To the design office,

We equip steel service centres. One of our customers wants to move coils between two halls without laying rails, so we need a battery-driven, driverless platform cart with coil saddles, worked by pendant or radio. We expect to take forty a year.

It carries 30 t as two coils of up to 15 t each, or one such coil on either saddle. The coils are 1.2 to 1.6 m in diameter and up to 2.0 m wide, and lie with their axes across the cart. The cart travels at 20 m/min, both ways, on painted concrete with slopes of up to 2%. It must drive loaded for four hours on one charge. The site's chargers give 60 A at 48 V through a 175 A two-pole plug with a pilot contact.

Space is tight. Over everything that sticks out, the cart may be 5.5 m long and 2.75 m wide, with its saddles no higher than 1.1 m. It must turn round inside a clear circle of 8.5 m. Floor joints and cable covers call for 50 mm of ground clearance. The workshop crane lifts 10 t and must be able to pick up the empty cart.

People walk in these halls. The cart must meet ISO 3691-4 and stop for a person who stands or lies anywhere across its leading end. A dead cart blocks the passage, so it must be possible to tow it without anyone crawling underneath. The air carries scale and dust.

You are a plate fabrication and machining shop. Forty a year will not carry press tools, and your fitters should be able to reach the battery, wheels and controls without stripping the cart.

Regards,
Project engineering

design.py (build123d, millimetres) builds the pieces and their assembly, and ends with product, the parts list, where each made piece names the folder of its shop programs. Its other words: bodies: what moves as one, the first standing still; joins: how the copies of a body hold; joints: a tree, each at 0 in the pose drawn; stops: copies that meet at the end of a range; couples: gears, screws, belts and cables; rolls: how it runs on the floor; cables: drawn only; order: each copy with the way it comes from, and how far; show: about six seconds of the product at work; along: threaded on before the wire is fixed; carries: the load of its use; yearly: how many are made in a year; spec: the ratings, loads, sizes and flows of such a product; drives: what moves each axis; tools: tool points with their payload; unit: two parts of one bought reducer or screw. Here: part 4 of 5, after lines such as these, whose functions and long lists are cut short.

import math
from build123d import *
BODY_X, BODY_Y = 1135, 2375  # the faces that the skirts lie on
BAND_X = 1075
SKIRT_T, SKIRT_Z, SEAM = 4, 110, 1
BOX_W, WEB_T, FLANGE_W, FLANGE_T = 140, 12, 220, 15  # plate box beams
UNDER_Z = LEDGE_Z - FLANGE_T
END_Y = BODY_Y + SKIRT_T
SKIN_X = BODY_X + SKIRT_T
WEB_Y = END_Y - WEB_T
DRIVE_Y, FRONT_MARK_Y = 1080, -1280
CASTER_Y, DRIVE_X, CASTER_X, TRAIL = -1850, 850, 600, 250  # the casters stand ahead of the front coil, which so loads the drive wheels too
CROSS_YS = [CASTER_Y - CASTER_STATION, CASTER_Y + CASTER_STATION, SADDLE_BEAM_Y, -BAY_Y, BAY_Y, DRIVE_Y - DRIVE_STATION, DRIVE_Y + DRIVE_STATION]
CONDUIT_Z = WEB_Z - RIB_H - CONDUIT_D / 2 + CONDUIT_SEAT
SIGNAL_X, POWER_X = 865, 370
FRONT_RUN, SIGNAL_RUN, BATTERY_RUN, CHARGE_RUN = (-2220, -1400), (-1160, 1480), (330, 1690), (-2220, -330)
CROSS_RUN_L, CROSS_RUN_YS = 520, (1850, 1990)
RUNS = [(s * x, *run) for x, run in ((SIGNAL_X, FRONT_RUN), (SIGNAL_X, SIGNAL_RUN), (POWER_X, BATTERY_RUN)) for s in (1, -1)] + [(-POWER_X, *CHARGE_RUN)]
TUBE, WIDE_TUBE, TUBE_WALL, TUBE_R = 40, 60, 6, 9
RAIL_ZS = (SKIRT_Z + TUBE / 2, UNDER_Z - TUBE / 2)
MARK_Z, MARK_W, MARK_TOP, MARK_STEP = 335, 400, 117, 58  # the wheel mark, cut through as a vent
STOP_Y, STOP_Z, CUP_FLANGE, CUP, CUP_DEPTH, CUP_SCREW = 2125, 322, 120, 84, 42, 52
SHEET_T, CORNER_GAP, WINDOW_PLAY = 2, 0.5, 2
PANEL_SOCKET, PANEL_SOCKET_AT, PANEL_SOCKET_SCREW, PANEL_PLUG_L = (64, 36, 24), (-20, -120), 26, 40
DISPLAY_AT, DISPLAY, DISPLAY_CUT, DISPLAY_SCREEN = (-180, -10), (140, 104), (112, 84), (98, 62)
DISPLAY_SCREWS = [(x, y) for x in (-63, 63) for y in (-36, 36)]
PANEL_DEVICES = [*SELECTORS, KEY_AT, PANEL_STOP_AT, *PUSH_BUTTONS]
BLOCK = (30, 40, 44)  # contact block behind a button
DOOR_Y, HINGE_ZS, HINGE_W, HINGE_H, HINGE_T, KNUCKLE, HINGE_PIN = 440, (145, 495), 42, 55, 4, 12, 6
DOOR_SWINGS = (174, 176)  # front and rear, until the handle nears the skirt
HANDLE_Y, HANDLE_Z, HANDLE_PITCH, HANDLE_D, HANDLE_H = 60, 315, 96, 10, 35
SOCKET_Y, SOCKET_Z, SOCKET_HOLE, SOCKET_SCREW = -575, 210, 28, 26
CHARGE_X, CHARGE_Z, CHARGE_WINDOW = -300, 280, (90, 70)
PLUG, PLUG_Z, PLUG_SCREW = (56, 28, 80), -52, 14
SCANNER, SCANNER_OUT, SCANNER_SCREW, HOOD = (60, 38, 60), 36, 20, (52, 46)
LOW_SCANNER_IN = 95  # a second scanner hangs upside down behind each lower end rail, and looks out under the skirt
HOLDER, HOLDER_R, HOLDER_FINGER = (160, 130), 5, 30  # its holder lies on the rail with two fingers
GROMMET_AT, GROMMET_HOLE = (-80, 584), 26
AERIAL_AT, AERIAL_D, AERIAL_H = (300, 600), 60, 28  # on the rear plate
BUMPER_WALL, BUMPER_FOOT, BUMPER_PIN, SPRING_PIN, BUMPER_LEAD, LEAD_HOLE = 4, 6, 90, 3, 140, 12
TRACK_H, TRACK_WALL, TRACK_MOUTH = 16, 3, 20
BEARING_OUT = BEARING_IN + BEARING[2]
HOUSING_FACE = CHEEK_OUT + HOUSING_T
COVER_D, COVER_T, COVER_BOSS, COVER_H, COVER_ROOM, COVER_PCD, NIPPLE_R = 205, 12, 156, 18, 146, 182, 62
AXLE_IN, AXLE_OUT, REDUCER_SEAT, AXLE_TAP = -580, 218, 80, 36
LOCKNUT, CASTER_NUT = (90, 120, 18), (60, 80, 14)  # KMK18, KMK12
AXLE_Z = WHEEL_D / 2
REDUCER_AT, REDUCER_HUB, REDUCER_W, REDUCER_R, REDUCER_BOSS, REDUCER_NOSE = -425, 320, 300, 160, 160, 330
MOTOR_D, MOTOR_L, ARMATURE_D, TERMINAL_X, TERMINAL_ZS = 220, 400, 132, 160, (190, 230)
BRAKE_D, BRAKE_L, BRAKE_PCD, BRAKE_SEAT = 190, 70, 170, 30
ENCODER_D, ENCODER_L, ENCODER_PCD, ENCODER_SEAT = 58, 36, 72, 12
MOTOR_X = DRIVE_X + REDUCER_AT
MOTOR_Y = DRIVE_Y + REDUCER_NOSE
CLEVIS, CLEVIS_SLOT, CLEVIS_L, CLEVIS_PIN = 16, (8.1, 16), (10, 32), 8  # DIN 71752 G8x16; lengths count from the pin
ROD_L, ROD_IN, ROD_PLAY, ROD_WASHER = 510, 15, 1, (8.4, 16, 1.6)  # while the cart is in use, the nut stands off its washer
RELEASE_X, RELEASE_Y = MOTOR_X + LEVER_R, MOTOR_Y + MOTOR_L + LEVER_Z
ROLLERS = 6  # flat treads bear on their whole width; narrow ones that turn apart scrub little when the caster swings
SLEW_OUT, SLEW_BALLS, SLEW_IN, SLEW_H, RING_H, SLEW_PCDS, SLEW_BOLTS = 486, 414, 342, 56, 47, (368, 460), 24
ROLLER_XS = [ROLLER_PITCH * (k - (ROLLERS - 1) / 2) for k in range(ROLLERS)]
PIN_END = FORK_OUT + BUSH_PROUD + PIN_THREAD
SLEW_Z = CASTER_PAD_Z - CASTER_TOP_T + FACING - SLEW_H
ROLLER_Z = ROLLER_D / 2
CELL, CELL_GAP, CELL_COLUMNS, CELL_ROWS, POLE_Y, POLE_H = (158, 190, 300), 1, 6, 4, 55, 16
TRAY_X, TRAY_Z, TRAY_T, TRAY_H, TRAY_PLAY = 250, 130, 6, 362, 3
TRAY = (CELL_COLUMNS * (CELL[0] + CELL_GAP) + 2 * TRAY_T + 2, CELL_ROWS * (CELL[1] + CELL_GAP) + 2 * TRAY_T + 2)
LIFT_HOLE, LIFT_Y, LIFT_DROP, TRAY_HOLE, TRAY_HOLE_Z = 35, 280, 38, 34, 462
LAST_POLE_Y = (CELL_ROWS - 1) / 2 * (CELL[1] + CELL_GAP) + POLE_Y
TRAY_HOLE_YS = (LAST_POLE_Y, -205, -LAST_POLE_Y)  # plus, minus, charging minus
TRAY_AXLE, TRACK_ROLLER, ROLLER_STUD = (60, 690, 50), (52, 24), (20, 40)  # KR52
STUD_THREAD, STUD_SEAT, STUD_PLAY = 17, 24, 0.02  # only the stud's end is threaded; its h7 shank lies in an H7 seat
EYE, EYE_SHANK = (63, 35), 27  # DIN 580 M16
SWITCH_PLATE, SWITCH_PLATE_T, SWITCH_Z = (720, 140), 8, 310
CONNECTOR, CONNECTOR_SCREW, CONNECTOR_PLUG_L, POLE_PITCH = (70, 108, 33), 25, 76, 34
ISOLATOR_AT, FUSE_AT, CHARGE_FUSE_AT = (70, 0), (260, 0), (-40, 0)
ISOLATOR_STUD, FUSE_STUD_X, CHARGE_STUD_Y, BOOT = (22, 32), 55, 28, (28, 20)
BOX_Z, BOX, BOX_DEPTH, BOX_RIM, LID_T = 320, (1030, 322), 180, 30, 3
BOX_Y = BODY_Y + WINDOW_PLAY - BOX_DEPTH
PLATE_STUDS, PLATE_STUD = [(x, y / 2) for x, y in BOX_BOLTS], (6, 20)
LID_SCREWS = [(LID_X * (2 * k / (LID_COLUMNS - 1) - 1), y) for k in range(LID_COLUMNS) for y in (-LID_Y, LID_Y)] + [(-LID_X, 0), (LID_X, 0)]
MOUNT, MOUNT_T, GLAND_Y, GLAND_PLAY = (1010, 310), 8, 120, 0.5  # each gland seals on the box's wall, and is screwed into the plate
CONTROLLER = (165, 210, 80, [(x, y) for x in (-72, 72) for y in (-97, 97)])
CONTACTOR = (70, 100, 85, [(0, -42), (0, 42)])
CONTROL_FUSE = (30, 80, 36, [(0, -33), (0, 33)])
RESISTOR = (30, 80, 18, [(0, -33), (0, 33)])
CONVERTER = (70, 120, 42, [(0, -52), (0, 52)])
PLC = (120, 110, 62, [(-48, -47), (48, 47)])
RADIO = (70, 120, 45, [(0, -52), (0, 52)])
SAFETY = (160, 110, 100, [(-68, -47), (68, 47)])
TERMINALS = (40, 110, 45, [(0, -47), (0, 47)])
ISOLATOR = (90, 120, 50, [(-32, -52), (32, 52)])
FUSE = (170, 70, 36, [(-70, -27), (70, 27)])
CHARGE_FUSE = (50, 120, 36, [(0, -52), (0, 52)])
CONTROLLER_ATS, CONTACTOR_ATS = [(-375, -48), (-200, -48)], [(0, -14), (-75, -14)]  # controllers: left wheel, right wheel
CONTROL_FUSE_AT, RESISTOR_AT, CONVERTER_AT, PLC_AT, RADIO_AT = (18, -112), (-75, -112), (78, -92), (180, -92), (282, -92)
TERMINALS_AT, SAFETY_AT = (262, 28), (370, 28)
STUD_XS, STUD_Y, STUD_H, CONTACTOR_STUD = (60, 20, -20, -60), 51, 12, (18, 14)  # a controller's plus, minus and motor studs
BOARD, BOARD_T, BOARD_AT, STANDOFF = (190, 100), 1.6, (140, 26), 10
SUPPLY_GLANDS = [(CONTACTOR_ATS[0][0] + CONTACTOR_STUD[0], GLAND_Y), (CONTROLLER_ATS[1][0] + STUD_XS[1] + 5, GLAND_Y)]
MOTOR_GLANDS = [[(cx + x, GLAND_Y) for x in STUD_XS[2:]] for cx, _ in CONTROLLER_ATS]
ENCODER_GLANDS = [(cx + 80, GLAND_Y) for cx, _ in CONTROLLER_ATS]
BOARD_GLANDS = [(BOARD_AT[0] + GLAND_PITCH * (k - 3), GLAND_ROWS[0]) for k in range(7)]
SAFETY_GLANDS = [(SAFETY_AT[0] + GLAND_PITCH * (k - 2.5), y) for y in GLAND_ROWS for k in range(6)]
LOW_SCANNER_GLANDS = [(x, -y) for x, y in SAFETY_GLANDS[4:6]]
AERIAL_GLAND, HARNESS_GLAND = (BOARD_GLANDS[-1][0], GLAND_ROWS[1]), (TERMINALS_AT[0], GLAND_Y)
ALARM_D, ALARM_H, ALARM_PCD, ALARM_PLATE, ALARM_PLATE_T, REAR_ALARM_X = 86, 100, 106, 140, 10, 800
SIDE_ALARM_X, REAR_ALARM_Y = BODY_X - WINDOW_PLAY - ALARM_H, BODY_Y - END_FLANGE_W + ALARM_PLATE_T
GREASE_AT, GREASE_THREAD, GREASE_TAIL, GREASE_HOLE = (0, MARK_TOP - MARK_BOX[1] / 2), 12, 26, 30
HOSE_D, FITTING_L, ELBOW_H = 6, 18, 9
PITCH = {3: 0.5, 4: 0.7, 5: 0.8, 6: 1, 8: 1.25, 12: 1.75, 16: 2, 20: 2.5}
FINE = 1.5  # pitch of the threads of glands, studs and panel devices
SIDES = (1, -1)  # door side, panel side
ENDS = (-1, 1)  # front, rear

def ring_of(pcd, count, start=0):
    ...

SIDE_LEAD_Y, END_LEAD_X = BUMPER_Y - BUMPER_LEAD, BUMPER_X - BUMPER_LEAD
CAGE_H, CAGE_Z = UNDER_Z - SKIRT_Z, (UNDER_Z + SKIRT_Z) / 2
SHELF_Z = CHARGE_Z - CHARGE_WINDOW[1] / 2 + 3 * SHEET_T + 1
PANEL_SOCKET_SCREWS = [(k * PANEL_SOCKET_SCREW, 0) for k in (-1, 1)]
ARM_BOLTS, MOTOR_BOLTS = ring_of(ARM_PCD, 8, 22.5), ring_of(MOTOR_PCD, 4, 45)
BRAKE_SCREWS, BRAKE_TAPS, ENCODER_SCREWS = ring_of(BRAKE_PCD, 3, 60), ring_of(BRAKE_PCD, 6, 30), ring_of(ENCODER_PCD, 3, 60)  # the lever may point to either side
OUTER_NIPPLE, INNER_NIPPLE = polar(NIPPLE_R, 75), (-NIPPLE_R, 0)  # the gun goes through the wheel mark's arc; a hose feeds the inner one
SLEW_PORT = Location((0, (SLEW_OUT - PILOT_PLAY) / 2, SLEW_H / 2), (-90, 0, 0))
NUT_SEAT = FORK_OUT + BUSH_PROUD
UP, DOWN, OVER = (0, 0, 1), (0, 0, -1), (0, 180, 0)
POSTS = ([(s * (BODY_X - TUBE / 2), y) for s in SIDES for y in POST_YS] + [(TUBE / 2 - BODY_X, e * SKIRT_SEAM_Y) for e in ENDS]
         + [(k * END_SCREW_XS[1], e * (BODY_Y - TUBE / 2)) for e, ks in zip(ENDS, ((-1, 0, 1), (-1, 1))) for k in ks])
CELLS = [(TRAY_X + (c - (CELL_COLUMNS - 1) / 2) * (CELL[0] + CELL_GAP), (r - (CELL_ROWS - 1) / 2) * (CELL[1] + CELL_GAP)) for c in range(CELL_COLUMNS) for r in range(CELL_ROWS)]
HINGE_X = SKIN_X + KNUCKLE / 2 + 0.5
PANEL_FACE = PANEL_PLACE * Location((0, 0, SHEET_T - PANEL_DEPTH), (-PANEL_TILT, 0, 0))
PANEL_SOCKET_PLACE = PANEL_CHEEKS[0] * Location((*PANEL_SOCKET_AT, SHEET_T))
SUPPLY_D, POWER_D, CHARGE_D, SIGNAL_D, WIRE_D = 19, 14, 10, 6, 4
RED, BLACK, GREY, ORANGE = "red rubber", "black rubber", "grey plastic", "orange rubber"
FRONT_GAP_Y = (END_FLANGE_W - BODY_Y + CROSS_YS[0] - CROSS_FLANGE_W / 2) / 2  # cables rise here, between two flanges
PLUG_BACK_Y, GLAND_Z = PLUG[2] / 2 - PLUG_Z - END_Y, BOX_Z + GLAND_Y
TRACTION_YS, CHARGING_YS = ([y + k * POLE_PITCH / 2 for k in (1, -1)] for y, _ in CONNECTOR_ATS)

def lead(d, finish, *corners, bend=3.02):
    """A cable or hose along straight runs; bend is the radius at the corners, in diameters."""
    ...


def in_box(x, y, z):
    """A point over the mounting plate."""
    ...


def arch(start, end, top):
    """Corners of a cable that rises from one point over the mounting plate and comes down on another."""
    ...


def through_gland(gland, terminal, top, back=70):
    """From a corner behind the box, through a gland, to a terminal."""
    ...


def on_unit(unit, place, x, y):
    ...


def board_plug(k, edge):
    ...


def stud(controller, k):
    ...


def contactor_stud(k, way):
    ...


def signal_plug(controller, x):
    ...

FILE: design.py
def battery_cables():
    """The insulated links of the cells, and the leads on the tray's end."""
    pole_z = TRAY_Z + TRAY_T + CELL[2] + POLE_H / 2
    cables = [lead(POWER_D, BLACK, (x, y + POLE_Y + 15, pole_z), (x, y + CELL[1] + CELL_GAP - POLE_Y - 15, pole_z)) for k, (x, y) in enumerate(CELLS) if (k + 1) % CELL_ROWS]
    for c in range(CELL_COLUMNS - 1):
        x, y = CELLS[c * CELL_ROWS][0], LAST_POLE_Y if c % 2 else -LAST_POLE_Y
        cables.append(lead(POWER_D, BLACK, (x + 15, y, pole_z), (x + CELL[0] + CELL_GAP - 15, y, pole_z)))
    minus_x, plus_x, wall, z = CELLS[0][0], CELLS[-1][0], TRAY_X + TRAY[0] / 2 + SWITCH_PLATE_T, TRAY_HOLE_Z
    fuse_out, fuse_in = ((wall + FUSE[2] + BOOT[1], FUSE_AT[0] + k * FUSE_STUD_X, SWITCH_Z) for k in (-1, 1))
    switch_out, switch_in = ((wall + ISOLATOR[2] + BOOT[1], ISOLATOR_AT[0] + k * ISOLATOR_STUD[0], SWITCH_Z + ISOLATOR_STUD[1]) for k in (-1, 1))
    charge_out, charge_in = ((wall + CHARGE_FUSE[2] + BOOT[1], CHARGE_FUSE_AT[0], SWITCH_Z + k * CHARGE_STUD_Y) for k in (-1, 1))
    loop_x, pole_x, foot, low = wall + 135, wall + CONNECTOR[2] / 2, SWITCH_Z - CONNECTOR[1] / 2, SWITCH_Z - CONNECTOR[1] / 2 - 60
    plus, minus, charge_minus = TRAY_HOLE_YS
    lane_x, tap_z = minus_x + (CELL[0] + CELL_GAP) / 2, SWITCH_Z + 105

    def to_socket(x, y, z, pole_y, low):
        return [(x, y, z), (x, pole_y, low), (pole_x, pole_y, low), (pole_x, pole_y, foot)]

    return cables + [
        lead(SUPPLY_D, RED, (plus_x, plus, z), (loop_x, plus, z), (loop_x, *fuse_in[1:]), fuse_in),
        lead(SUPPLY_D, RED, fuse_out, (loop_x, *fuse_out[1:]), (loop_x, *switch_in[1:]), switch_in),
        lead(SUPPLY_D, RED, switch_out, *to_socket(loop_x, *switch_out[1:], TRACTION_YS[0], low)),
        lead(SUPPLY_D, BLACK, (minus_x, plus, z), (lane_x, plus, z), (lane_x, minus, z), *to_socket(loop_x, minus, z, TRACTION_YS[1], low)),
        lead(CHARGE_D, RED, (switch_out[0] - 10, switch_out[1], switch_out[2] + BOOT[0] / 2), (switch_out[0] - 10, switch_out[1], tap_z), (charge_in[0] - 10, charge_in[1], tap_z),
             (charge_in[0] - 10, charge_in[1], charge_in[2] + BOOT[0] / 2)),
        lead(CHARGE_D, RED, charge_out, *to_socket(loop_x - 40, *charge_out[1:], CHARGING_YS[0], low + 28)),
        lead(CHARGE_D, BLACK, (minus_x, plus - 15, z - 5), (minus_x + 40, plus - 55, z), (minus_x + 40, charge_minus, z), *to_socket(loop_x - 40, charge_minus, z, CHARGING_YS[1], low + 28)),
    ]


def power_cables():
    pole_x, plug_top = TRAY_X + TRAY[0] / 2 + SWITCH_PLATE_T + CONNECTOR[2] / 2, SWITCH_Z + CONNECTOR[1] / 2 + CONNECTOR_PLUG_L
    top, bar, cables = CONTACTOR[2] + STUD_H + 58, CONTROLLER[2] + STUD_H - 2, []
    for colour, y, z, x, gland, end in zip((RED, BLACK), TRACTION_YS, (CONDUIT_Z - 35, CONDUIT_Z), (-POWER_X, POWER_X), SUPPLY_GLANDS, (contactor_stud(0, 1), stud(1, 1))):
        cables.append(lead(SUPPLY_D, colour, (pole_x, y, plug_top), (pole_x, y, z), (x, y, z), (x, BATTERY_RUN[0] - 100, CONDUIT_Z), (x, BATTERY_RUN[1] + 45, CONDUIT_Z), (x, BATTERY_RUN[1] + 130, CONDUIT_Z - 80),
                           *through_gland(gland, end, top, 110)))
    for colour, y, k in zip((RED, BLACK), CHARGING_YS, (-1, 1)):
        x, pin_x, socket_z = 8 * k - POWER_X, CHARGE_X + k * PLUG[0] / 4, SHELF_Z + PLUG[1] / 2
        cables.append(lead(CHARGE_D, colour, (pole_x, y, plug_top), (pole_x, y, CONDUIT_Z), (x, y, CONDUIT_Z), (x, FRONT_GAP_Y, CONDUIT_Z), (x, FRONT_GAP_Y, UNDER_Z - 60),
                           (pin_x, PLUG_BACK_Y + 42, socket_z + 80), (pin_x, PLUG_BACK_Y + 42, socket_z), (pin_x, PLUG_BACK_Y, socket_z)))
    for a, b in ((contactor_stud(0, -1), contactor_stud(1, 1)), (contactor_stud(1, -1), stud(1, 0))):
        cables.append(lead(SUPPLY_D, RED, in_box(a[0] - 9, a[1], a[2] - 2), in_box(b[0] + 9, b[1], b[2] - 2)))
    for k, way, colour in ((0, -1, RED), (1, 1, BLACK)):
        cables.append(lead(POWER_D, colour, *[in_box(stud(c, k)[0], stud(c, k)[1] + way * y, bar) for c, y in ((0, 9), (0, 55), (1, 55), (1, 9))]))
    for k, (left, right) in enumerate(zip(MOTOR_GLANDS[0], reversed(MOTOR_GLANDS[1]))):
        y, z, lane, x = MOTOR_Y + TERMINAL_ZS[k], AXLE_Z + TERMINAL_X, CROSS_RUN_YS[0] - 8 + 16 * k, CROSS_RUN_L / 2 + 50
        cables.append(lead(POWER_D, ORANGE, (-left[0], y, z), (-left[0], y, GLAND_Z), *through_gland(left, stud(0, 2 + k), top - 15)))
        cables.append(lead(POWER_D, ORANGE, (left[0] - 20, y, z), (left[0] - 20, y, GLAND_Z), (left[0] - 20, lane, CONDUIT_Z - 4), (x + 20 * (1 - k), lane, CONDUIT_Z - 4),
                           *through_gland(right, stud(1, 3 - k), top - 15, 90)))
    return cables

def field_cables():
    """The left side's cables cross to the right through the rear cross conduit; each comes down behind its gland."""
    lanes = {s: [(s * SIGNAL_X + dx, CONDUIT_Z + dz) for dx, dz in ring_of(24, 6, -90)] for s in SIDES}
    crossing = [(CROSS_RUN_YS[1] + dy, CONDUIT_Z + dz) for dy, dz in [*ring_of(28, 8, 22.5), (0, 0)]]
    brake_y, brake_z, stop_x, edge_z = MOTOR_Y + MOTOR_L + BRAKE_L, AXLE_Z + BRAKE_D / 2, SKIN_X + SHEET_T - CUP_DEPTH - BLOCK[2], RAIL_ZS[0]

    def home(gland, terminal, top):
        corners = through_gland(gland, terminal, top, 90 if gland[1] < GLAND_Y else 66)
        return [(*corners[0][:2], UNDER_Z + 20 * (gland[1] > GLAND_Y)), *corners]

    def to_board(k):
        return home(BOARD_GLANDS[k], board_plug(k, 1), 60)

    def to_safety(k):
        x, y = SAFETY_GLANDS[k]
        return home((x, y), (x, SAFETY_AT[1] + (32 if y < GLAND_Y else 12), SAFETY[2]), 120 if y < GLAND_Y else 135)

    def across(k, end):
        return [(CROSS_RUN_L / 2 + 30, *crossing[k]), (-CROSS_RUN_L / 2 - 80, *crossing[k]), *end]

    def along(s, k, y, end, rising=None):
        """Back through a side's conduits from y, where it may rise into its lane."""
        x, z = lanes[s][k]
        return [*[(x, y, rising)] * bool(rising), (x, y, z), (x, SIGNAL_RUN[1] + 60 + 10 * k, z), *end]

    def stop(s, e):
        return [(s * stop_x, e * STOP_Y, STOP_Z), (s * (stop_x - 30), e * STOP_Y, STOP_Z)]

    def edge(s, e):
        return [(s * (BODY_X + TRACK_H - TRACK_WALL - BUMPER_FOOT), e * (SIDE_LEAD_Y - 2.5), edge_z), (s * (BODY_X - TUBE - 20), e * (SIDE_LEAD_Y - 2.5), edge_z), (s * (BODY_X - TUBE - 20), e * (SIDE_LEAD_Y - 2.5), edge_z + 80)]

    def side_alarm(s):
        return [(s * SIDE_ALARM_X, FRONT_MARK_Y, MARK_Z)]

    def rear_alarm(s):
        return [(s * REAR_ALARM_X, REAR_ALARM_Y, MARK_Z), (s * REAR_ALARM_X, REAR_ALARM_Y - 60, MARK_Z), (s * REAR_ALARM_X, CROSS_RUN_YS[1] + 60, UNDER_Z)]

    def scanner(e):
        x, y, z = -e * GROMMET_AT[0], e * (END_Y + SCANNER_OUT), GROMMET_AT[1]
        return [(e * SCANNER[0] / 2, y, z), (x, y, z)]

    def low_scanner(e, y, top):
        """Out sideways under the holder, along the cart to y, and up."""
        x, scanner_y, z = -HOLDER[0] / 2 - 30, e * (BODY_Y - TUBE - LOW_SCANNER_IN), SKIRT_Z + TUBE - 9
        return [(-SCANNER[0] / 2, scanner_y, z), (x, scanner_y, z), (x, y, z), (x, y, top)]

    def brake(s, lead_x):
        return [(s * MOTOR_X + lead_x, brake_y - 45, brake_z - 3), (s * MOTOR_X + lead_x, brake_y - 45, brake_z + 80)]

    def encoder(s):
        return [(s * MOTOR_X, brake_y + ENCODER_L, AXLE_Z), (s * MOTOR_X, brake_y + ENCODER_L + 40, AXLE_Z)]

    pilot_z, under = SHELF_Z + PLUG[1] - 4, UNDER_Z - 40
    pilot = [(CHARGE_X, PLUG_BACK_Y, pilot_z), (CHARGE_X, PLUG_BACK_Y + 22, pilot_z), (CHARGE_X, PLUG_BACK_Y + 22, pilot_z + 70), (CHARGE_X, FRONT_GAP_Y - 18, pilot_z + 130), (CHARGE_X, FRONT_GAP_Y - 18, under)]
    pendant = [(SKIN_X - 26, SOCKET_Y, SOCKET_Z), (BAND_X, SOCKET_Y, SOCKET_Z), (BAND_X, SOCKET_Y, under), (SIGNAL_X + 60, SIGNAL_RUN[0] + 60, under)]
    signals = [
        [*pilot, *along(-1, 1, FRONT_GAP_Y - 18, to_board(6), under)],
        [*brake(1, 25), *across(5, to_board(0))],
        [*brake(-1, 25), *to_board(1)],
        [*side_alarm(1), *along(1, 0, FRONT_MARK_Y, across(6, to_board(2)), MARK_Z)],
        [*side_alarm(-1), *along(-1, 0, FRONT_MARK_Y, to_board(3), MARK_Z)],
        [*rear_alarm(1), *across(7, to_board(4))],
        [*rear_alarm(-1), *to_board(5)],
        [*stop(1, -1), *along(1, 2, FRONT_GAP_Y, across(3, to_safety(0)), under)],
        [*stop(-1, -1), *along(-1, 4, FRONT_GAP_Y, to_safety(1), under)],
        [*stop(1, 1), *across(0, to_safety(2))],
        [*pendant, *along(1, 5, SIGNAL_RUN[0] - 50, across(4, to_safety(3)), under)],
        [*encoder(1), *through_gland(ENCODER_GLANDS[0], signal_plug(0, 25), 150)],
        [*encoder(-1), (-MOTOR_X, brake_y + ENCODER_L + 40, CONDUIT_Z + 11), (-CROSS_RUN_L / 2 - 60, CROSS_RUN_YS[0], CONDUIT_Z + 11), (CROSS_RUN_L / 2 + 30, CROSS_RUN_YS[0], CONDUIT_Z + 11),
         *home(ENCODER_GLANDS[1], signal_plug(1, 25), 150)],
    ]
    rear_low, front_low = (through_gland((x, y), (x, SAFETY_AT[1] - 30, SAFETY[2]), 120, 110) for x, y in LOW_SCANNER_GLANDS)
    (low_x, low_y, low_z), rise_y = front_low[0], FRONT_GAP_Y - 12
    black = [
        [*low_scanner(-1, rise_y, lanes[-1][2][1]), *along(-1, 2, rise_y, [(low_x, low_y, under), *front_low])],
        [*low_scanner(1, low_y, low_z), *rear_low],
        [*scanner(-1), (GROMMET_AT[0], 35 - WEB_Y, GROMMET_AT[1]), *along(-1, 3, 35 - WEB_Y, to_safety(4))],
        [*scanner(1), (-GROMMET_AT[0], WEB_Y - 80, GROMMET_AT[1]), *to_safety(5)],
        [*brake(1, -25), *across(8, to_safety(10))],
        [*brake(-1, -25), *to_safety(11)],
        [(-AERIAL_AT[0], WEB_Y - 4, AERIAL_AT[1]), (-AERIAL_AT[0], WEB_Y - 80, AERIAL_AT[1]), *home(AERIAL_GLAND, on_unit(RADIO, RADIO_AT, -20, 35), 150)],
    ]
    edges = [
        [*edge(1, -1), *along(1, 4, FRONT_GAP_Y, across(2, to_safety(6)), under)],
        [*edge(-1, -1), *along(-1, 5, FRONT_GAP_Y + 12, to_safety(7), under)],
        [*edge(1, 1), *across(1, to_safety(8))],
        [*edge(-1, 1), *to_safety(9)],
    ]
    for s in SIDES:
        for e in ENDS:  # from each side's edge round the corner post to the end's
            x, y, out = s * (BODY_X - TUBE - 30), e * (BODY_Y - TUBE - 30), TRACK_H - TRACK_WALL - BUMPER_FOOT
            edges.append([(s * (BODY_X + out), e * (SIDE_LEAD_Y + 2.5), edge_z), (x, e * (SIDE_LEAD_Y + 2.5), edge_z), (x, y, edge_z), (s * END_LEAD_X, y, edge_z), (s * END_LEAD_X, e * (BODY_Y + out), edge_z)])
    plug = [(PANEL_SOCKET_PLACE * Pos(0, -PANEL_SOCKET[1] / 2 - PANEL_PLUG_L - run, PANEL_SOCKET[2] / 2)).position for run in (0, 60)]
    harness = lead(CHARGE_D, GREY, *plug, (-BOX[0] / 2, BOX_Y - 140, GLAND_Z - 60), *through_gland(HARNESS_GLAND, on_unit(TERMINALS, TERMINALS_AT, 0, 25), 90, 140))
    return [lead(d, finish, *run) for d, finish, runs in ((SIGNAL_D, GREY, signals), (SIGNAL_D, BLACK, black), (WIRE_D, BLACK, edges)) for run in runs] + [harness]


def grease_hoses():
    """The front ones pass over the casters' sweep."""
    ring_y, ring_z, point_z = CASTER_Y + SLEW_PORT.position.Y + FITTING_L, SLEW_Z + SLEW_PORT.position.Z, MARK_Z + GREASE_AT[1]
    elbow_x, elbow_z = DRIVE_X - HOUSING_FACE - COVER_H - ELBOW_H, AXLE_Z + INNER_NIPPLE[0]
    front_x, rear_y = SIDE_ALARM_X - GREASE_TAIL, REAR_ALARM_Y - GREASE_TAIL
    runs = [[(CASTER_X, ring_y, ring_z), (CASTER_X, FRONT_MARK_Y, ring_z), (SIGNAL_X + 60, FRONT_MARK_Y, point_z), (front_x, FRONT_MARK_Y, point_z)],
            [(elbow_x, DRIVE_Y + FITTING_L, elbow_z), (elbow_x, MOTOR_Y, elbow_z), (REAR_ALARM_X - 40, RELEASE_Y, point_z), (REAR_ALARM_X, rear_y - 60, point_z), (REAR_ALARM_X, rear_y, point_z)]]
    return [lead(HOSE_D, BLACK, *[(s * x, y, z) for x, y, z in run], bend=8) for run in runs for s in SIDES]


def panel_wires():
    backs = [(*p, -BLOCK[2]) for p in sorted(PANEL_DEVICES)] + [(*DISPLAY_AT, SHEET_T - 32)]
    wires = []
    for k, (x, y, z) in enumerate(backs):
        pin = (16 * (k // 4) - 8, 10 - 7 * (k % 4), PANEL_SOCKET[2])
        start, out = ((PANEL_FACE * Pos(x, y, depth)).position for depth in (z, -BLOCK[2] - 16 - 5 * (k % 7)))
        wires.append(lead(WIRE_D, GREY, start, out, *[(PANEL_SOCKET_PLACE * Pos(pin[0], pin[1], pin[2] + run)).position for run in (30, 0)]))
    return wires


def box_wires():
    plc = lambda k, edge=1: on_unit(PLC, PLC_AT, 12 * k - 48, 30 * edge)
    safety = lambda k: on_unit(SAFETY, SAFETY_AT, 12 * k - 68, -30)
    terminal = lambda k: on_unit(TERMINALS, TERMINALS_AT, 0, -12 * k - 10)
    converter = lambda k: on_unit(CONVERTER, CONVERTER_AT, 14 * k - 21, 30)
    radio = lambda k: on_unit(RADIO, RADIO_AT, 14 * k - 14, 10)
    fuse, resistor = (lambda y, x=0: on_unit(CONTROL_FUSE, CONTROL_FUSE_AT, x, y)), (lambda y: on_unit(RESISTOR, RESISTOR_AT, 0, y))
    aside = lambda point: (point[0], point[1] - 6, point[2])
    feeds = [(RED, aside(contactor_stud(0, 1)), fuse(18), 112), (RED, fuse(-18, 5), converter(0), 60), (RED, fuse(-18, -5), resistor(-18), 55), (RED, resistor(18), aside(stud(1, 0)), 112),
             (BLACK, aside(stud(1, 1)), converter(1), 120)]
    wires = [
        (converter(3), board_plug(0, -1), 60), (terminal(2), converter(2), 110),
        (board_plug(2, -1), plc(0), 80), (board_plug(3, -1), plc(2), 80), (board_plug(4, -1), radio(0), 85),
        *[(board_plug(5 + k, -1), safety(2 - k), 127 - 5 * k) for k in range(3)],
        *[(safety(3 + k), on_unit(CONTACTOR, place, 0, -22), 135 + 5 * k) for k, place in enumerate(CONTACTOR_ATS)],
        (radio(1), plc(8, -1), 80), (radio(2), safety(6), 115), (plc(8), safety(5), 120), (terminal(0), on_unit(SAFETY, SAFETY_AT, -68, -10), 115), (terminal(1), plc(6), 95),
        (plc(0, -1), signal_plug(1, 0), 108), (signal_plug(1, -25), signal_plug(0, 0), 108),
        *[(signal_plug(k, 12), safety(8 - k), 160 - 6 * k) for k in range(2)],
    ]
    return [lead(WIRE_D, colour, *arch(a, b, top)) for colour, a, b, top in feeds + [(GREY, *wire) for wire in wires]]


# The product

YELLOW, BLUE, DARK, GREEN = "#f7b500 paint", "#1557a8 paint", "dark grey paint", "#a9b878 rubber"
S235, S355, DC01, C45 = "mild steel S235", "structural steel S355", "steel DC01", "steel C45"
FORE, AFT, LEFT, RIGHT = (0, -1, 0), (0, 1, 0), (1, 0, 0), (-1, 0, 0)


def made(material, finish, *names, **more):
    return {name: {"folder": name.lower().replace(" ", "_"), "material": material, "finish": finish, **more} for name in names}


def bought(what, *names, **more):
    return {name: {"bought": what, **more} for name in names}


def threads(d, points, z0, z1, male=False, pitch=None):
    return [{"male": male, "d": d, "pitch": pitch or PITCH[d], "from": [x, y, z0], "to": [x, y, z1]} for x, y in points]


def n(name, *numbers):
    return [f"{name}-{k}" for k in numbers]


def run_of(name, count, lot=0):
    """The copies of lot 0, 1, 2 ... where a piece comes in lots of count."""
    return n(name, *range(lot * count + 1, (lot + 1) * count + 1))


def put(names, way=UP, travel=60, **more):
    return {"put": [names] if isinstance(names, str) else names, "from": list(way), "travel": travel, **more}


def group(name, steps, way, travel):
    return [{"group": name, "steps": steps}, put(f"@{name}", way, travel)]


def joined(kind, first, *others):
    return [[first, other, kind] for other in others]


def pairs(kind, first, second, count):
    return [[f"{first}-{k}", f"{second}-{k}", kind] for k in range(1, count + 1)]


CENTRE = [(0, 0)]
BARREL = threads(22, CENTRE, 0, -14, True, FINE)
REDUCER = "helical-bevel reducer 105:1, 6000 N m, 8000 N m for starts, hollow shaft 80"
MOTOR = "DC traction motor 48 V 5.5 kW 1500 rpm, 2.4 times its torque for 20 s, IP54, flange FF265"
BRAKE = "spring-applied brake 70 N m, 24 V 55 W, with hand release and release switch"
ENCODER = "hollow-shaft safety encoder 58, 1024 lines, 24 V"
SLEWING = "crossed roller slewing bearing 342x486x56, sealed, counterbored for M12"
CAM_FOLLOWER = "stud track roller KR52 PP, M20x1.5"
LASER = "safety laser scanner 270 degrees 4 m, two safe outputs and a warning field, 24 V 4 W, IP65"
HMI = "touch display 4.3 inch, 24 V 4 W"
NBR = {"material": "rubber NBR", "finish": "black rubber"}

pieces = {
    **made(S235, YELLOW, "Deck", "Deck rib", "Cross web", "Cross flange", "Beam web", "Diaphragm", "Door flange", "Beam flange", "End plate", "Rear plate", "End flange", "Lifting lug", "Tow lug", "Drive pad",
           "Caster pad", "Caster rib", "Alarm plate", "Front conduit", "Signal conduit", "Power conduit", "Charge conduit", "Cross conduit", "Corner post", "Corner cap", "Door post", "Side rail", "Door rail", "End rail",
           "Post", "Battery hanger", "Battery rail", "Box hanger", "Wedge base", "Wedge wall", "Wedge rib", "Wedge shoulder", "Wedge slope",
           "Front door skirt", "Rear door skirt", "Front skirt", "Middle skirt", "Panel skirt", "Charge skirt", "End skirt", "Rear skirt", "Door", "Hinge pad"),
    **made(S355, DARK, "Bracket top", "Outer cheek", "Inner cheek", "Bracket tie", "Anchor pin", "Torque arm", "Caster top", "Fork plate", "Fork cheek", "Bush cheek", "Fork tie"),
    **made(S235, DARK, "Battery tray", "Tray axle", "Tray nose", "Switch plate", "Chock"),
    **made("cast steel", "light grey paint", "Wheel core", "Roller core"),
    **made("rubber", GREEN, "Wheel tread", "Roller tread"),
    **made("alloy steel 42CrMo4", "steel", "Axle", threads=threads(LOCKNUT[0], CENTRE, BEARING_OUT, AXLE_OUT, True, 2)),
    **made("alloy steel 42CrMo4", "steel", "Caster pin", threads=threads(CASTER_NUT[0], CENTRE, NUT_SEAT, PIN_END, True, 2)),
    **made(C45, "blackened steel", "Wheel spacer", "Reducer sleeve", "End washer", "Roller spacer", "Clamp bush"),
    **made(DC01, "steel", "Locating ring"),
    **made("ductile iron", DARK, "Bearing housing", "Blind cover", "Seal cover"),
    **made("rubber NR", "black rubber", "Slope pad"),
    **made("aluminium 6063-T6", "aluminium", "Bumper track"),
    **made("aluminium 5052-H32", "aluminium", "Mounting plate"),
    **made(DC01, BLUE, "Cup flange", "Stop cup", "Panel flange", "Panel tray", "Panel cheek", "Scanner guard", "Charge shelf"),
    **made(DC01, "light grey paint", "Control box", "Box end", "Box flange"),
    **made(DC01, YELLOW, "Box lid"),
    **made(DC01, DARK, "Battery cover"),
    **made("FR4", "green", "Relay board"),
    **made(DC01, BLUE, "Scanner holder"),

    **bought("ISO4017 M20x45", "End bolt"),
    **bought("ISO4017 M16x45", "Caster bolt"),
    **bought("ISO4017 M16x30", "Saddle bolt"),
    **bought("ISO4017 M12x25", "Anchor bolt"),
    **bought("ISO4017 M16x35", "Arm bolt"),
    **bought("ISO4017 M16x40", "Housing bolt", "Bracket bolt"),
    **bought("ISO4017 M12x35", "Motor bolt", "Chock bolt"),
    **bought("ISO4017 M8x16", "Box bolt"),
    **bought("ISO4762 M12x55", "Fork screw", "Ring bolt"),
    **bought("ISO4762 M8x25", "Cover screw"),
    **bought("ISO4762 M8x90", "Brake screw"),
    **bought("ISO4762 M5x12", "Switch screw", "Unit screw", "Alarm screw"),
    **bought("ISO4762 M5x40", "Connector screw"),
    **bought("ISO4762 M4x12", "Encoder screw"),
    **bought("ISO4762 M4x25", "Catch screw"),
    **bought("ISO4762 M3x6", "Board screw"),
    **bought("ISO10642 M8x20", "Pad screw", finish="blackened steel"),
    **bought("ISO7380 M6x10", "Skirt screw", "Track screw", "Holder screw"),
    **bought("ISO7380 M5x8", "Battery cover screw"),
    **bought("ISO7380 M5x10", "Lid screw"),
    **bought("ISO7380 M5x12", "Guard screw"),
    **bought("ISO7380 M5x14", "Leaf screw", "Wing screw"),
    **bought("ISO7380 M4x6", "Cup screw", "Panel screw", "Shelf screw"),
    **bought("ISO7380 M4x8", "Display screw", "Charge socket screw", "Pendant socket screw", "Panel socket screw"),
    **bought("ISO7380 M4x10", "Scanner screw"),
    **bought("ISO7380 M4x12", "Handle screw"),
    **bought("ISO2338 12x40", "Bracket dowel", "Caster dowel"),
    **bought("slotted spring pin ISO 8752 3x40", "Bumper pin", material="stainless spring steel 301", finish="steel", grams=1.4),
    **bought("slotted spring pin ISO 8752 3x8", "Holder pin", material="stainless spring steel 301", finish="steel", grams=0.3),
    **bought("ISO7089 M16", "Saddle washer"),
    **bought("large washer ISO 7094 for M12", "Anchor washer", material="steel", finish="zinc steel", grams=43),
    **bought("ISO4032 M5", "Wing screw nut"),
    **bought("ISO4032 M6", "Plate nut"),
    **bought("ISO4035 M8", "Clevis nut"),
    **bought("ISO7040 M8", "Release nut"),
    **bought("ISO7089 M8", "Release washer"),
    **bought(f"ROD M8x{ROD_L}", "Release rod"),
    **bought("DIN6799 6", "Clevis clip"),
    **bought("clevis DIN 71752 G8x16", "Release clevis", material="steel", finish="zinc steel", grams=38, threads=threads(8, CENTRE, CLEVIS_L[1], CLEVIS_SLOT[1])),
    **bought("grooved clevis pin 8x20", "Clevis pin", material="steel", finish="zinc steel", grams=10),
    **bought("STANDOFF M5x8", "Lid standoff"),
    **bought("STUD M6x20", "Plate stud"),
    **bought("bonded seal M8, 8.7x14x1", "Box seal", material="steel", finish="zinc steel", grams=1),
    **bought("self-adhesive closed-cell EPDM foam strip 12x6, glued to a ring", "Lid gasket", material="foam", finish="black rubber", grams=40),
    **bought("parallel key DIN 6885 A 28x16x160", "Wheel key", material=C45, finish="steel"),
    **bought("parallel key DIN 6885 A 22x14x250", "Reducer key", material=C45, finish="steel"),
    **bought("parallel key DIN 6885 A 10x8x63", "Motor key", material=C45, finish="steel"),
    **bought("locknut KMK18 M90x2 with locking insert", "Axle nut", material=C45, finish="steel", threads=threads(LOCKNUT[0], CENTRE, 0, LOCKNUT[2], pitch=2)),
    **bought("locknut KMK12 M60x2 with locking insert", "Caster nut", material=C45, finish="steel", threads=threads(CASTER_NUT[0], CENTRE, 0, CASTER_NUT[2], pitch=2)),
    **bought("spherical roller bearing 22218, 90x160x40", "Bearing inner ring", "Bearing outer ring", material="bearing steel 100Cr6", finish="steel", grams=1700),
    **bought("sealed ball bearing 6013-2RS, 65x100x18", "Inner race", "Outer race", material="bearing steel 100Cr6", finish="steel", grams=220),
    **bought(CAM_FOLLOWER, "Roller stud", material="bearing steel 100Cr6", finish="steel", grams=240, threads=threads(ROLLER_STUD[0], CENTRE, STUD_THREAD - ROLLER_STUD[1], -ROLLER_STUD[1], True, FINE)),
    **bought(CAM_FOLLOWER, "Track roller", material="bearing steel 100Cr6", finish="steel", grams=220),
    **bought("eye bolt DIN 580 M16", "Pulling eye", material="steel", finish="zinc steel", grams=280, threads=threads(16, CENTRE, 0, -EYE_SHANK, True)),
    **bought("radial shaft seal 110x140x12", "Housing seal", grams=110, **NBR),
    **bought("radial shaft seal 90x110x12", "Cover seal", grams=65, **NBR),
    **bought("grease nipple DIN 71412 A M6", "Grease nipple", material="steel", finish="zinc steel", grams=3, threads=threads(6, CENTRE, 0, -6, True)),
    **bought("straight fitting M6 for grease hose 6", "Hose fitting", material="steel", finish="zinc steel", grams=10, threads=threads(6, CENTRE, 0, -6, True)),
    **bought("swivel elbow M6 for grease hose 6", "Hose elbow", material="steel", finish="zinc steel", grams=14, threads=threads(6, CENTRE, 0, -6, True)),
    **bought("bulkhead grease nipple M12x1.5 with tail for grease hose 6", "Grease point", material="steel", finish="zinc steel", grams=28, threads=threads(GREASE_THREAD, CENTRE, 0, -ALARM_PLATE_T, True, FINE)),
    **bought("steel-sleeved torque arm bush 40x70x50", "Arm bush", material="steel", finish="blackened steel", grams=560),  # rubber bonded between two sleeves
    **bought(SLEWING, "Slewing inner ring", material="steel", finish="blackened steel", grams=14500),
    **bought(SLEWING, "Slewing outer ring", material="steel", finish="blackened steel", grams=15000,
             threads=[{"male": False, "d": 6, "pitch": PITCH[6], "from": list(SLEW_PORT.position), "to": list(SLEW_PORT.position - Vector(0, 8))}]),
    **bought(REDUCER, "Reducer case", material="cast iron", finish="#4d6a80 paint", grams=130000,
             threads=[t for s in SIDES for t in threads(16, ARM_BOLTS, s * REDUCER_W / 2, s * (REDUCER_W / 2 - 24))]
             + [{"male": False, "d": 12, "pitch": PITCH[12], "from": [x, REDUCER_NOSE, z], "to": [x, REDUCER_NOSE - 20, z]} for x, z in MOTOR_BOLTS]),
    **bought(REDUCER, "Reducer output", material="steel", finish="steel", grams=40000),
    **bought(REDUCER, "Reducer input", material="steel", finish="steel", grams=5200),
    **bought(MOTOR, "Motor stator", material="steel", finish="black paint", grams=52000, threads=threads(8, BRAKE_TAPS, MOTOR_L, MOTOR_L - 24)),
    **bought(MOTOR, "Motor rotor", material="steel", finish="copper", grams=26000),
    **bought(BRAKE, "Brake", material="steel", finish="zinc steel", grams=8000, threads=threads(4, ENCODER_SCREWS, BRAKE_L, BRAKE_L - 10)),
    **bought(BRAKE, "Brake disc", material="steel", finish="blackened steel", grams=900),
    **bought(ENCODER, "Encoder", material="aluminium", finish="aluminium", grams=220),
    **bought(ENCODER, "Encoder hub", material="steel", finish="steel", grams=60),
    **bought("valve-regulated lead-acid traction cell 2 V 450 Ah, insulated poles", "Cell", material="PP", finish="#3f8f3a plastic", grams=28000),
    **bought("battery isolator switch 48 V 400 A, lockable, with terminal boots", "Isolator", material="PA6-GF30 V0", finish="#c0281e plastic", grams=650),
    **bought("fuse 80 V 300 A in a covered holder", "Main fuse", material="PA6-GF30 V0", finish="black plastic", grams=350),
    **bought("fuse 80 V 80 A in a covered holder", "Charge fuse", material="PA6-GF30 V0", finish="black plastic", grams=180),
    **bought("battery connector pair 350 A, keyed blue", "Traction socket", "Traction plug", material="PC", finish="#2a62b8 plastic", grams=340),
    **bought("battery connector pair 350 A, keyed grey", "Tray charge socket", "Tray charge plug", material="PC", finish="grey plastic", grams=340),
    **bought("DC motor controller 48 V 400 A with CAN and 24 V logic supply", "Motor controller", material="aluminium", finish="black plastic", grams=3900),
    **bought("DC contactor 48 V 400 A with mirror contact, coil 24 V 14 W with suppressor", "Contactor", material="PA6-GF30 V0", finish="black plastic", grams=1400),
    **bought("fuse 80 V 15 A in a covered holder", "Control fuse", material="PA6-GF30 V0", finish="black plastic", grams=70),
    **bought("aluminium-clad resistor 100 ohm 50 W", "Precharge resistor", material="aluminium", finish="aluminium", grams=70),
    **bought("two-channel safety controller PL d, 24 V 8 W, monitored reset, 4 inputs for 8k2 edges, speed monitor for two encoders", "Safety controller", material="PC-ABS V0", finish="#f2d21b plastic", grams=700),
    **bought("terminal block 24-pole", "Terminal block", material="PA6-GF30 V0", finish="grey plastic", grams=150),
    **bought("DC converter 48 V to 24 V 15 A, with enable input", "Converter", material="aluminium", finish="aluminium", grams=600),
    **bought("PLC 24 V 8 W, 16 inputs, 8 outputs, CAN", "PLC", material="PC-ABS V0", finish="grey plastic", grams=400),
    **bought("radio receiver 433 MHz with two-channel stop output, 24 V 3 W", "Radio receiver", material="PC-ABS V0", finish="orange plastic", grams=350),
    **bought("puck aerial 433 MHz, stud M16x1.5, with coaxial lead", "Aerial", material="ASA", finish="black plastic", grams=90, threads=threads(16, CENTRE, 0, -WEB_T - 4, True, FINE)),
    **bought("pressure-sensitive safety edge 8k2, 320 long, with end caps and lead", "Bumper", material="rubber EPDM", finish="black rubber", grams=560),
    **bought("hexagon standoff M3x10, male and female", "Standoff", material="brass", finish="brass", grams=2, threads=threads(3, CENTRE, 0, -6, True) + threads(3, CENTRE, STANDOFF, STANDOFF - 7)),
    **bought("cable gland M32x1.5 with sealing ring", "Supply gland", material="PA6", finish="black plastic", grams=34, threads=threads(32, CENTRE, 0, -8, True, FINE)),
    **bought("cable gland M25x1.5 with sealing ring", "Power gland", material="PA6", finish="black plastic", grams=20, threads=threads(25, CENTRE, 0, -8, True, FINE)),
    **bought("cable gland M16x1.5 with sealing ring", "Signal gland", "Alarm gland", material="PA6", finish="black plastic", grams=8, threads=threads(16, CENTRE, 0, -8, True, FINE)),
    **bought("push-in cable grommet for DN40 conduit", "Conduit bush", grams=6, **NBR),
    **bought("push-in sleeve grommet 12, cut to length", "Edge grommet", grams=4, **NBR),
    **bought("push-in cable grommet 26", "Beam grommet", grams=10, **NBR),
    **bought("push-in cable grommet 34", "Tray grommet", grams=12, **NBR),
    **bought("sounder with flashing beacon 24 V 7 W, 105 dB, smoked lens", "Alarm", material="PC", finish="#2b2420 plastic", grams=400),
    **bought(LASER, "Scanner", material="aluminium", finish="#5aa7e0 paint", grams=180, threads=threads(4, [(k * SCANNER_SCREW, 0) for k in (-1, 1)], 0, 9)),
    **bought(LASER, "Scanner hood", material="PC", finish="black plastic", grams=70),
    **bought(HMI, "Display", material="PC-ABS V0", finish="black plastic", grams=260, threads=threads(4, DISPLAY_SCREWS, 0, 8)),
    **bought(HMI, "Display glass", material="glass", finish="#8fa4ff plastic", grams=25),
    **bought("emergency stop button 22 mm, twist to release", "Stop button", material="PA6", finish="#e0241b plastic", grams=40, threads=BARREL),
    **bought("selector switch 22 mm", "Selector", material="PA6", finish="black plastic", grams=25, threads=BARREL),
    **bought("key switch 22 mm", "Key switch", material="zinc", finish="chrome", grams=60, threads=BARREL),
    **bought("push button 22 mm", "Push button", material="PA6", finish="white plastic", grams=20, threads=BARREL),
    **bought("contact block, two contacts 24 V 3 A, with collar nut and keyed plug", "Contact block", material="PA6-GF30 V0", finish="black plastic", grams=30, threads=threads(22, CENTRE, 0, -14, pitch=FINE)),
    **bought("battery connector 175 A with pilot contact", "Charge socket", material="PC", finish="#a01c18 plastic", grams=180, threads=threads(4, [(k * PLUG_SCREW, 0) for k in (-1, 1)], 0, 9)),
    **bought("flange socket 12-pole 24 V with bridging cap, and a keyed plug at its back", "Pendant socket", material="PA6", finish="#7fb2dc plastic", grams=70),
    **bought("keyed connector pair 24-pole", "Panel socket", material="PA6", finish="grey plastic", grams=60, threads=threads(4, PANEL_SOCKET_SCREWS, 0, 9)),
    **bought("keyed connector pair 24-pole", "Panel plug", material="PA6", finish="grey plastic", grams=50),
    **bought("surface hinge 84x55", "Hinge leaf", "Hinge wing", material="stainless steel 304", finish="chrome", grams=85),
    **bought("bow handle 96, M4", "Handle", material="stainless steel 304", finish="chrome", grams=85, threads=threads(4, [(0, k * HANDLE_PITCH / 2) for k in (-1, 1)], 0, 12)),
    **bought("magnetic door catch 80 N", "Door catch", material="steel", finish="zinc steel", grams=70),
}


def drive_bodies(k, side):
    return {
        f"{side} wheel": [f"{name}-{k}" for name in ("Wheel core", "Wheel tread", "Axle", "Wheel key", "Wheel spacer", "Axle nut", "Reducer sleeve", "Reducer key", "Reducer output", "End washer", "End bolt")]
        + n("Bearing inner ring", k, k + 2),
        f"{side} rotor": [f"{name}-{k}" for name in ("Motor rotor", "Motor key", "Reducer input", "Brake disc", "Encoder hub")],
    }


def caster_bodies(k, side):
    stack = stack_of(k)
    fork = ([f"{name}-{k}" for name in ("Fork plate", "Fork cheek", "Bush cheek", "Fork tie", "Slewing inner ring", "Caster pin", "Clamp bush", "Caster nut")] + run_of("Fork screw", SLEW_BOLTS, k - 1)
            + [copy for j in stack for name in ("Inner race", "Roller spacer") for copy in n(name, j, j + ALL_ROLLERS)])
    return {f"{side} fork": fork} | {f"{side} roller {i}": n("Roller core", j) + n("Roller tread", j) + n("Outer race", j, j + ALL_ROLLERS) for i, j in enumerate(stack, 1)}


def stack_of(k):
    """The numbers of a caster's rollers."""
    return range((k - 1) * ROLLERS + 1, k * ROLLERS + 1)


def door_body(k):
    return n("Door", k) + n("Handle", k) + run_of("Handle screw", 2, k - 1) + run_of("Hinge wing", 2, k - 1) + run_of("Wing screw", 4, k - 1) + run_of("Wing screw nut", 4, k - 1)


HANDS = [(1, 1, "left"), (2, -1, "right")]  # copy number, side and hand when driving forward
ALL_ROLLERS = len(HANDS) * ROLLERS
DOORS = [(1, -1, "front door"), (2, 1, "rear door")]
bodies, joints = {"frame": ["Deck-1"]}, []
for k, s, side in HANDS:
    bodies |= drive_bodies(k, side) | caster_bodies(k, side)
    joints += [
        {"name": f"{side} drive", "type": "hinge", "on": "frame", "moves": f"{side} wheel", "at": [s * DRIVE_X, DRIVE_Y, AXLE_Z], "axis": [1, 0, 0]},
        {"name": f"{side} motor", "type": "hinge", "on": "frame", "moves": f"{side} rotor", "at": [s * MOTOR_X, MOTOR_Y, AXLE_Z], "axis": [0, 1, 0]},
        {"name": f"{side} swivel", "type": "hinge", "on": "frame", "moves": f"{side} fork", "at": [s * CASTER_X, CASTER_Y, SLEW_Z + SLEW_H / 2], "axis": [0, 0, 1]},
        *[{"name": f"{side} roll {i}", "type": "hinge", "on": f"{side} fork", "moves": f"{side} roller {i}", "at": [s * CASTER_X + x, CASTER_Y + TRAIL, ROLLER_Z], "axis": [1, 0, 0]}
          for i, x in enumerate(ROLLER_XS, 1)],
    ]
for (k, e, name), swing in zip(DOORS, DOOR_SWINGS):
    bodies[name] = door_body(k)
    joints.append({"name": name, "type": "hinge", "on": "frame", "moves": name, "at": [HINGE_X, e * DOOR_Y, CAGE_Z], "axis": [0, 0, e], "range": [0, swing], "holds_by": [f"Door catch-{k}", f"Door-{k}"]})

# All welds are gas-shielded arc welds; the end plates are welded to their flanges from the inside, so that the skirts lie flat
CONDUITS = [*run_of("Front conduit", 2), *run_of("Signal conduit", 2), *run_of("Power conduit", 2), "Charge conduit-1"]
FLANGES, END_PLATES, CROSS_WEBS = ("Door flange-1", "Beam flange-1"), ("End plate-1", "Rear plate-1"), run_of("Cross web", len(CROSS_YS))
POST_RAILS = [("Door rail", 1, 3), ("Door rail", 2, 4)] + [("Side rail", 1, 2)] * 4 + [("End rail", 1, 3)] * 3 + [("End rail", 2, 4)] * 2
joins = [
    *joined("weld", "Deck-1", *run_of("Deck rib", 4), *CROSS_WEBS, *run_of("Beam web", 4), *END_PLATES, *run_of("Caster rib", 4), *run_of("Lifting lug", 4), *run_of("Box hanger", 2)),
    *[j for rib in run_of("Deck rib", 4) for j in joined("weld", rib, *CROSS_WEBS, *END_PLATES)],
    *pairs("weld", "Cross web", "Cross flange", len(CROSS_YS)),
    *[j for k, flange in enumerate(FLANGES) for j in [
        *joined("weld", f"Beam web-{k + 1}", *CROSS_WEBS, *run_of("Diaphragm", len(CROSS_YS), k), *END_PLATES),
        *joined("weld", f"Beam web-{k + 3}", *END_PLATES), *joined("weld", END_PLATES[k], *run_of("Tow lug", 2, k)),
        *joined("weld", flange, *n("Beam web", k + 1, k + 3), *run_of("Cross flange", len(CROSS_YS)), *run_of("End flange", 2), *run_of("Corner post", 2, k),
                f"Drive pad-{k + 1}", f"Caster pad-{k + 1}", f"Alarm plate-{k + 1}"),
        *joined("weld", f"Drive pad-{k + 1}", *n("Cross flange", 6, 7)),
        *joined("weld", f"Caster pad-{k + 1}", *n("Cross flange", 1, 2), *run_of("Caster rib", 2, k)),
        *[j for rib in run_of("Caster rib", 2, k) for j in joined("weld", rib, *n("Cross web", 1, 2))],
        *joined("weld", f"End flange-{k + 1}", END_PLATES[k], f"End rail-{k + 3}"), ["End flange-2", f"Alarm plate-{k + 3}", "weld"],
        *joined("weld", f"Door post-{k + 1}", FLANGES[0], *n("Door rail", k + 1, k + 3)),
        *joined("weld", f"Corner post-{k + 1}", *n("Door rail", k + 1, k + 3), *n("End rail", k + 1, k + 3)),
        *joined("weld", f"Corner post-{k + 3}", *n("Side rail", 1, 2), *n("End rail", k + 1, k + 3)),
        *[j for hanger in run_of("Battery hanger", 3, k) for j in joined("weld", hanger, f"Cross flange-{k + 4}", f"Battery rail-{k + 1}")]]],
    *joined("weld", FLANGES[0], *n("Door rail", 3, 4)), [FLANGES[1], "Side rail-2", "weld"], *pairs("weld", "Corner post", "Corner cap", 4),
    *[j for k, rails in enumerate(POST_RAILS) for j in joined("weld", f"Post-{k + 1}", *n(*rails))],

    *[[pipe, web, "weld"] for pipe, (_, start, end) in zip(CONDUITS, RUNS) for web, y in zip(CROSS_WEBS, CROSS_YS) if start < y < end],
    *[j for pipe in run_of("Cross conduit", 2) for j in joined("weld", pipe, *n("Deck rib", 2, 3))],
    *[j for k in range(4) for name in ("Wedge base", "Wedge wall", "Wedge shoulder", "Wedge slope") for j in joined("weld", f"{name}-{k + 1}", *run_of("Wedge rib", 6, k))],
    *pairs("glue", "Slope pad", "Wedge slope", 4),  # contact adhesive carries the drag of a coil that settles; the screws hold the edges down
    *pairs("weld", "Inner cheek", "Anchor pin", 2),
    *pairs("press", "Encoder hub", "Motor rotor", 2),  # the encoder's own clamping ring
    *pairs("press", "Brake disc", "Motor rotor", 2),
    *pairs("weld", "Wedge base", "Wedge wall", 4), *pairs("weld", "Wedge wall", "Wedge shoulder", 4), *pairs("weld", "Wedge shoulder", "Wedge slope", 4), *pairs("weld", "Wedge slope", "Wedge base", 4),
    *[j for k in (1, 2) for j in [
        *joined("weld", f"Bracket top-{k}", f"Outer cheek-{k}", f"Inner cheek-{k}", *run_of("Bracket tie", 2, k - 1)),
        *[j for tie in run_of("Bracket tie", 2, k - 1) for j in joined("weld", tie, f"Outer cheek-{k}", f"Inner cheek-{k}")],
        *joined("weld", f"Fork plate-{k}", f"Fork tie-{k}", f"Fork cheek-{k}", f"Bush cheek-{k}"), *joined("weld", f"Fork tie-{k}", f"Fork cheek-{k}", f"Bush cheek-{k}"),
        *joined("press", f"Axle-{k}", f"Wheel core-{k}", *n("Bearing inner ring", k, k + 2))]],
    *pairs("overmould", "Wheel tread", "Wheel core", 2), *pairs("overmould", "Roller tread", "Roller core", ALL_ROLLERS),
    *pairs("press", "Housing seal", "Bearing housing", 4), *pairs("press", "Cover seal", "Seal cover", 2), *pairs("press", "Arm bush", "Torque arm", 2),
    *[j for k in range(1, ALL_ROLLERS + 1) for j in joined("press", f"Roller core-{k}", *n("Outer race", k, k + ALL_ROLLERS))], *pairs("snap", "Clevis clip", "Clevis pin", 2),
    *[[f"Conduit bush-{k}", pipe, "press"] for k, pipe in enumerate(CONDUITS * 2 + run_of("Cross conduit", 2) * 2, 1)],
    *[j for k in (0, 1) for pad, dowel in (("Drive pad", "Bracket dowel"), ("Caster pad", "Caster dowel")) for j in joined("press", f"{pad}-{k + 1}", *run_of(dowel, 2, k))],
    *joined("weld", "Battery tray-1", *run_of("Tray axle", 2), "Tray nose-1", "Switch plate-1"), ["Tray nose-1", "Tray axle-2", "weld"],
    *[[cell, "Battery tray-1", "rests"] for cell in run_of("Cell", len(CELLS))], *joined("snap", "Battery tray-1", *run_of("Tray grommet", 3)),
    *[[f"Track roller-{k + 1}", f"Battery rail-{k % 2 + 1}", "rests"] for k in range(4)],
    *joined("weld", "Control box-1", *run_of("Box end", 2), "Box flange-1"), *joined("weld", "Box flange-1", *run_of("Box end", 2)),  # seal welds, all round
    *joined("press", "Control box-1", *run_of("Plate stud", len(PLATE_STUDS))), *joined("press", "Box flange-1", *run_of("Lid standoff", len(LID_SCREWS))), ["Lid gasket-1", "Box lid-1", "glue"],
    *[[f"Beam grommet-{k}", end, "snap"] for k, end in enumerate(END_PLATES, 1)],
    *pairs("weld", "Cup flange", "Stop cup", 3), ["Panel flange-1", "Panel tray-1", "weld"], *[j for cheek in run_of("Panel cheek", 2) for j in joined("weld", cheek, "Panel tray-1", "Panel flange-1")],
    *pairs("press", "Bumper", "Bumper track", 8), *[j for k in range(8) for j in joined("press", f"Bumper track-{k + 1}", *run_of("Bumper pin", 2, k))],
    *[j for k in range(2) for j in joined("press", f"Scanner holder-{k + 1}", *run_of("Holder pin", 2, k))],
    *[[f"Edge grommet-{k}", rail, "press"] for k, rail in enumerate(n("Door rail", 1, 2) + n("Side rail", 1, 1) + n("End rail", 1, 1, 2, 2), 1)],
]


def frame_steps():
    """The bed is welded upside down on its deck plate. Its four pads are then milled in one setting, tapped and dowelled,
    while nothing stands in the spindle's way. The cage and all that hangs from the bed follow, on short welds.
    The lifting lugs go on the deck last, once the frame is turned over."""
    bed = [{"put": ["Deck-1"]}, put(run_of("Deck rib", 4), DOWN, 120), put(CROSS_WEBS, DOWN, 200), put(run_of("Caster rib", 4), DOWN, 200), put(n("Beam web", 1, 2), DOWN, 200),
           put(run_of("Diaphragm", 2 * len(CROSS_YS)), DOWN, 200), put(n("Beam web", 3, 4), DOWN, 200), put(CONDUITS[2:6], AFT, 3000), put([*CONDUITS[:2], CONDUITS[6]], FORE, 1950),
           put(run_of("Cross conduit", 2), DOWN, 100), put(list(END_PLATES), DOWN, 200), put(run_of("Tow lug", 4), DOWN, 200)]
    lots = [run_of("Cross flange", len(CROSS_YS)), list(FLANGES), run_of("End flange", 2), run_of("Caster pad", 2), run_of("Drive pad", 2), run_of("Bracket dowel", 4) + run_of("Caster dowel", 4)]
    steps = [{"group": "machined bed", "steps": bed + [put(lot, DOWN) for lot in lots]}, {"put": ["@machined bed"]}]
    lots = [run_of("Box hanger", 2), run_of("Alarm plate", 4), run_of("Corner post", 4) + run_of("Door post", 2), ["Side rail-2", *n("Door rail", 3, 4), *n("End rail", 3, 4)], run_of("Post", len(POSTS)),
            ["Side rail-1", *n("Door rail", 1, 2), *n("End rail", 1, 2)], run_of("Corner cap", 4), run_of("Battery hanger", 6), run_of("Battery rail", 2)]
    steps += [put(lot, DOWN, 450) for lot in lots]
    bushes = [(range(1, 8), FORE), (range(8, 15), AFT), ((15, 16), LEFT), ((17, 18), RIGHT)]
    return steps + [put(n("Conduit bush", *lot), way, 20) for lot, way in bushes] + [put(run_of("Lifting lug", 4))]


def drive_steps(k, s, side):
    out, inward, one = (s, 0, 0), (-s, 0, 0), lambda name: f"{name}-{k}"
    steps = [{"put": [one("Bracket top")]}, put([one("Outer cheek"), one("Inner cheek")], DOWN), put(run_of("Bracket tie", 2, k - 1), DOWN, 400), put(one("Anchor pin"), inward),
             *group(f"{side} wheel", [{"put": [one("Wheel core")]}, {"put": [one("Wheel tread")], "in_place": "poured"}], DOWN, 500),
             *group(f"{side} axle", [{"put": [one("Axle")]}, put(one("Wheel key"))], inward, 450), put(one("Wheel spacer"), out, 135)]
    for j, way in ((k, out), (k + 2, inward)):
        housing = [{"put": [f"Bearing housing-{j}"]}, put(f"Housing seal-{j}", way, 80), *[put(one("Locating ring"), out)] * (j == k)]
        steps += [*group(f"housing {j}", housing, way, 460), put(run_of("Housing bolt", 6, j - 1), way),
                  put([f"Bearing inner ring-{j}", f"Bearing outer ring-{j}"], way, 420)]
    gearing = [{"put": [one("Reducer case"), one("Reducer output"), one("Reducer input")]},
               *group(f"{side} arm", [{"put": [one("Torque arm")]}, put(one("Arm bush"), out)], out, 60), put(run_of("Arm bolt", len(ARM_BOLTS), k - 1), out)]
    motor = [{"put": [one("Motor stator"), one("Motor rotor")]}, put(one("Motor key")), put([one("Brake"), one("Brake disc")], AFT, 120), put(run_of("Brake screw", 3, k - 1), AFT, 110),
             put([one("Encoder"), one("Encoder hub")], AFT), put(run_of("Encoder screw", 3, k - 1), AFT)]
    steps += [put(one("Axle nut"), out), put(one("Blind cover"), out), put(run_of("Cover screw", 6, k - 1), out), put(one("Reducer sleeve"), inward, 400),
              *group(f"{side} cover", [{"put": [one("Seal cover")]}, put(one("Cover seal"), out)], inward, 400), put(run_of("Cover screw", 6, k + 1), inward), put(one("Hose elbow"), inward),
              put(one("Reducer key")), *group(f"{side} reducer", gearing, inward, 350), put(one("End washer"), inward), put(one("End bolt"), inward),
              put(one("Anchor washer"), inward), put(one("Anchor bolt"), inward), *group(f"{side} motor", motor, AFT, 100), put(run_of("Motor bolt", 4, k - 1), AFT)]
    rod = [{"put": [one("Release rod")]}, put(one("Clevis nut"), FORE, 30), put(one("Release clevis"), FORE, 30)]
    return [*group(f"{side} drive set", steps, DOWN, 520), put(run_of("Bracket bolt", 8, k - 1), DOWN), put(one("Grease nipple"), out, 100),
            *group(f"{side} release", rod, AFT, 560), put(one("Clevis pin"), UP, 30), put(one("Clevis clip"), RIGHT, 15)]


def caster_steps(k, _, side):
    one = lambda name: f"{name}-{k}"
    ring = [{"put": [one("Caster top")]}, put([one("Slewing inner ring"), one("Slewing outer ring")], DOWN), put(run_of("Ring bolt", SLEW_BOLTS, k - 1), DOWN, 70), put(one("Hose fitting"), AFT)]
    steps = [{"put": [one("Fork plate")]}, put([one("Fork cheek"), one("Bush cheek")], DOWN), put(one("Fork tie"), FORE), *group(f"{side} ring", ring, UP, 60), put(run_of("Fork screw", SLEW_BOLTS, k - 1), UP, 90)]
    stack = []  # threaded on a guide bar, which the pin pushes out
    for j in stack_of(k):
        far = j + ALL_ROLLERS
        roller = [{"put": [f"Roller core-{j}"]}, {"put": [f"Roller tread-{j}"], "in_place": "poured"}, put([f"Outer race-{j}", f"Inner race-{j}"], LEFT),
                  put(f"Roller spacer-{j}", RIGHT), put([f"Outer race-{far}", f"Inner race-{far}"], RIGHT)]
        stack += [put(f"Roller spacer-{far}", LEFT) if stack else {"put": [f"Roller spacer-{far}"]}, *group(f"roller {j}", roller, LEFT, 60)]
    steps += [*group(f"{side} rollers", stack, DOWN, 320), put(one("Clamp bush"), LEFT), put(one("Caster pin"), RIGHT, 440), put(one("Caster nut"), LEFT)]
    return [*group(f"{side} caster", steps, DOWN, 560), put(run_of("Caster bolt", 8, k - 1), DOWN)]
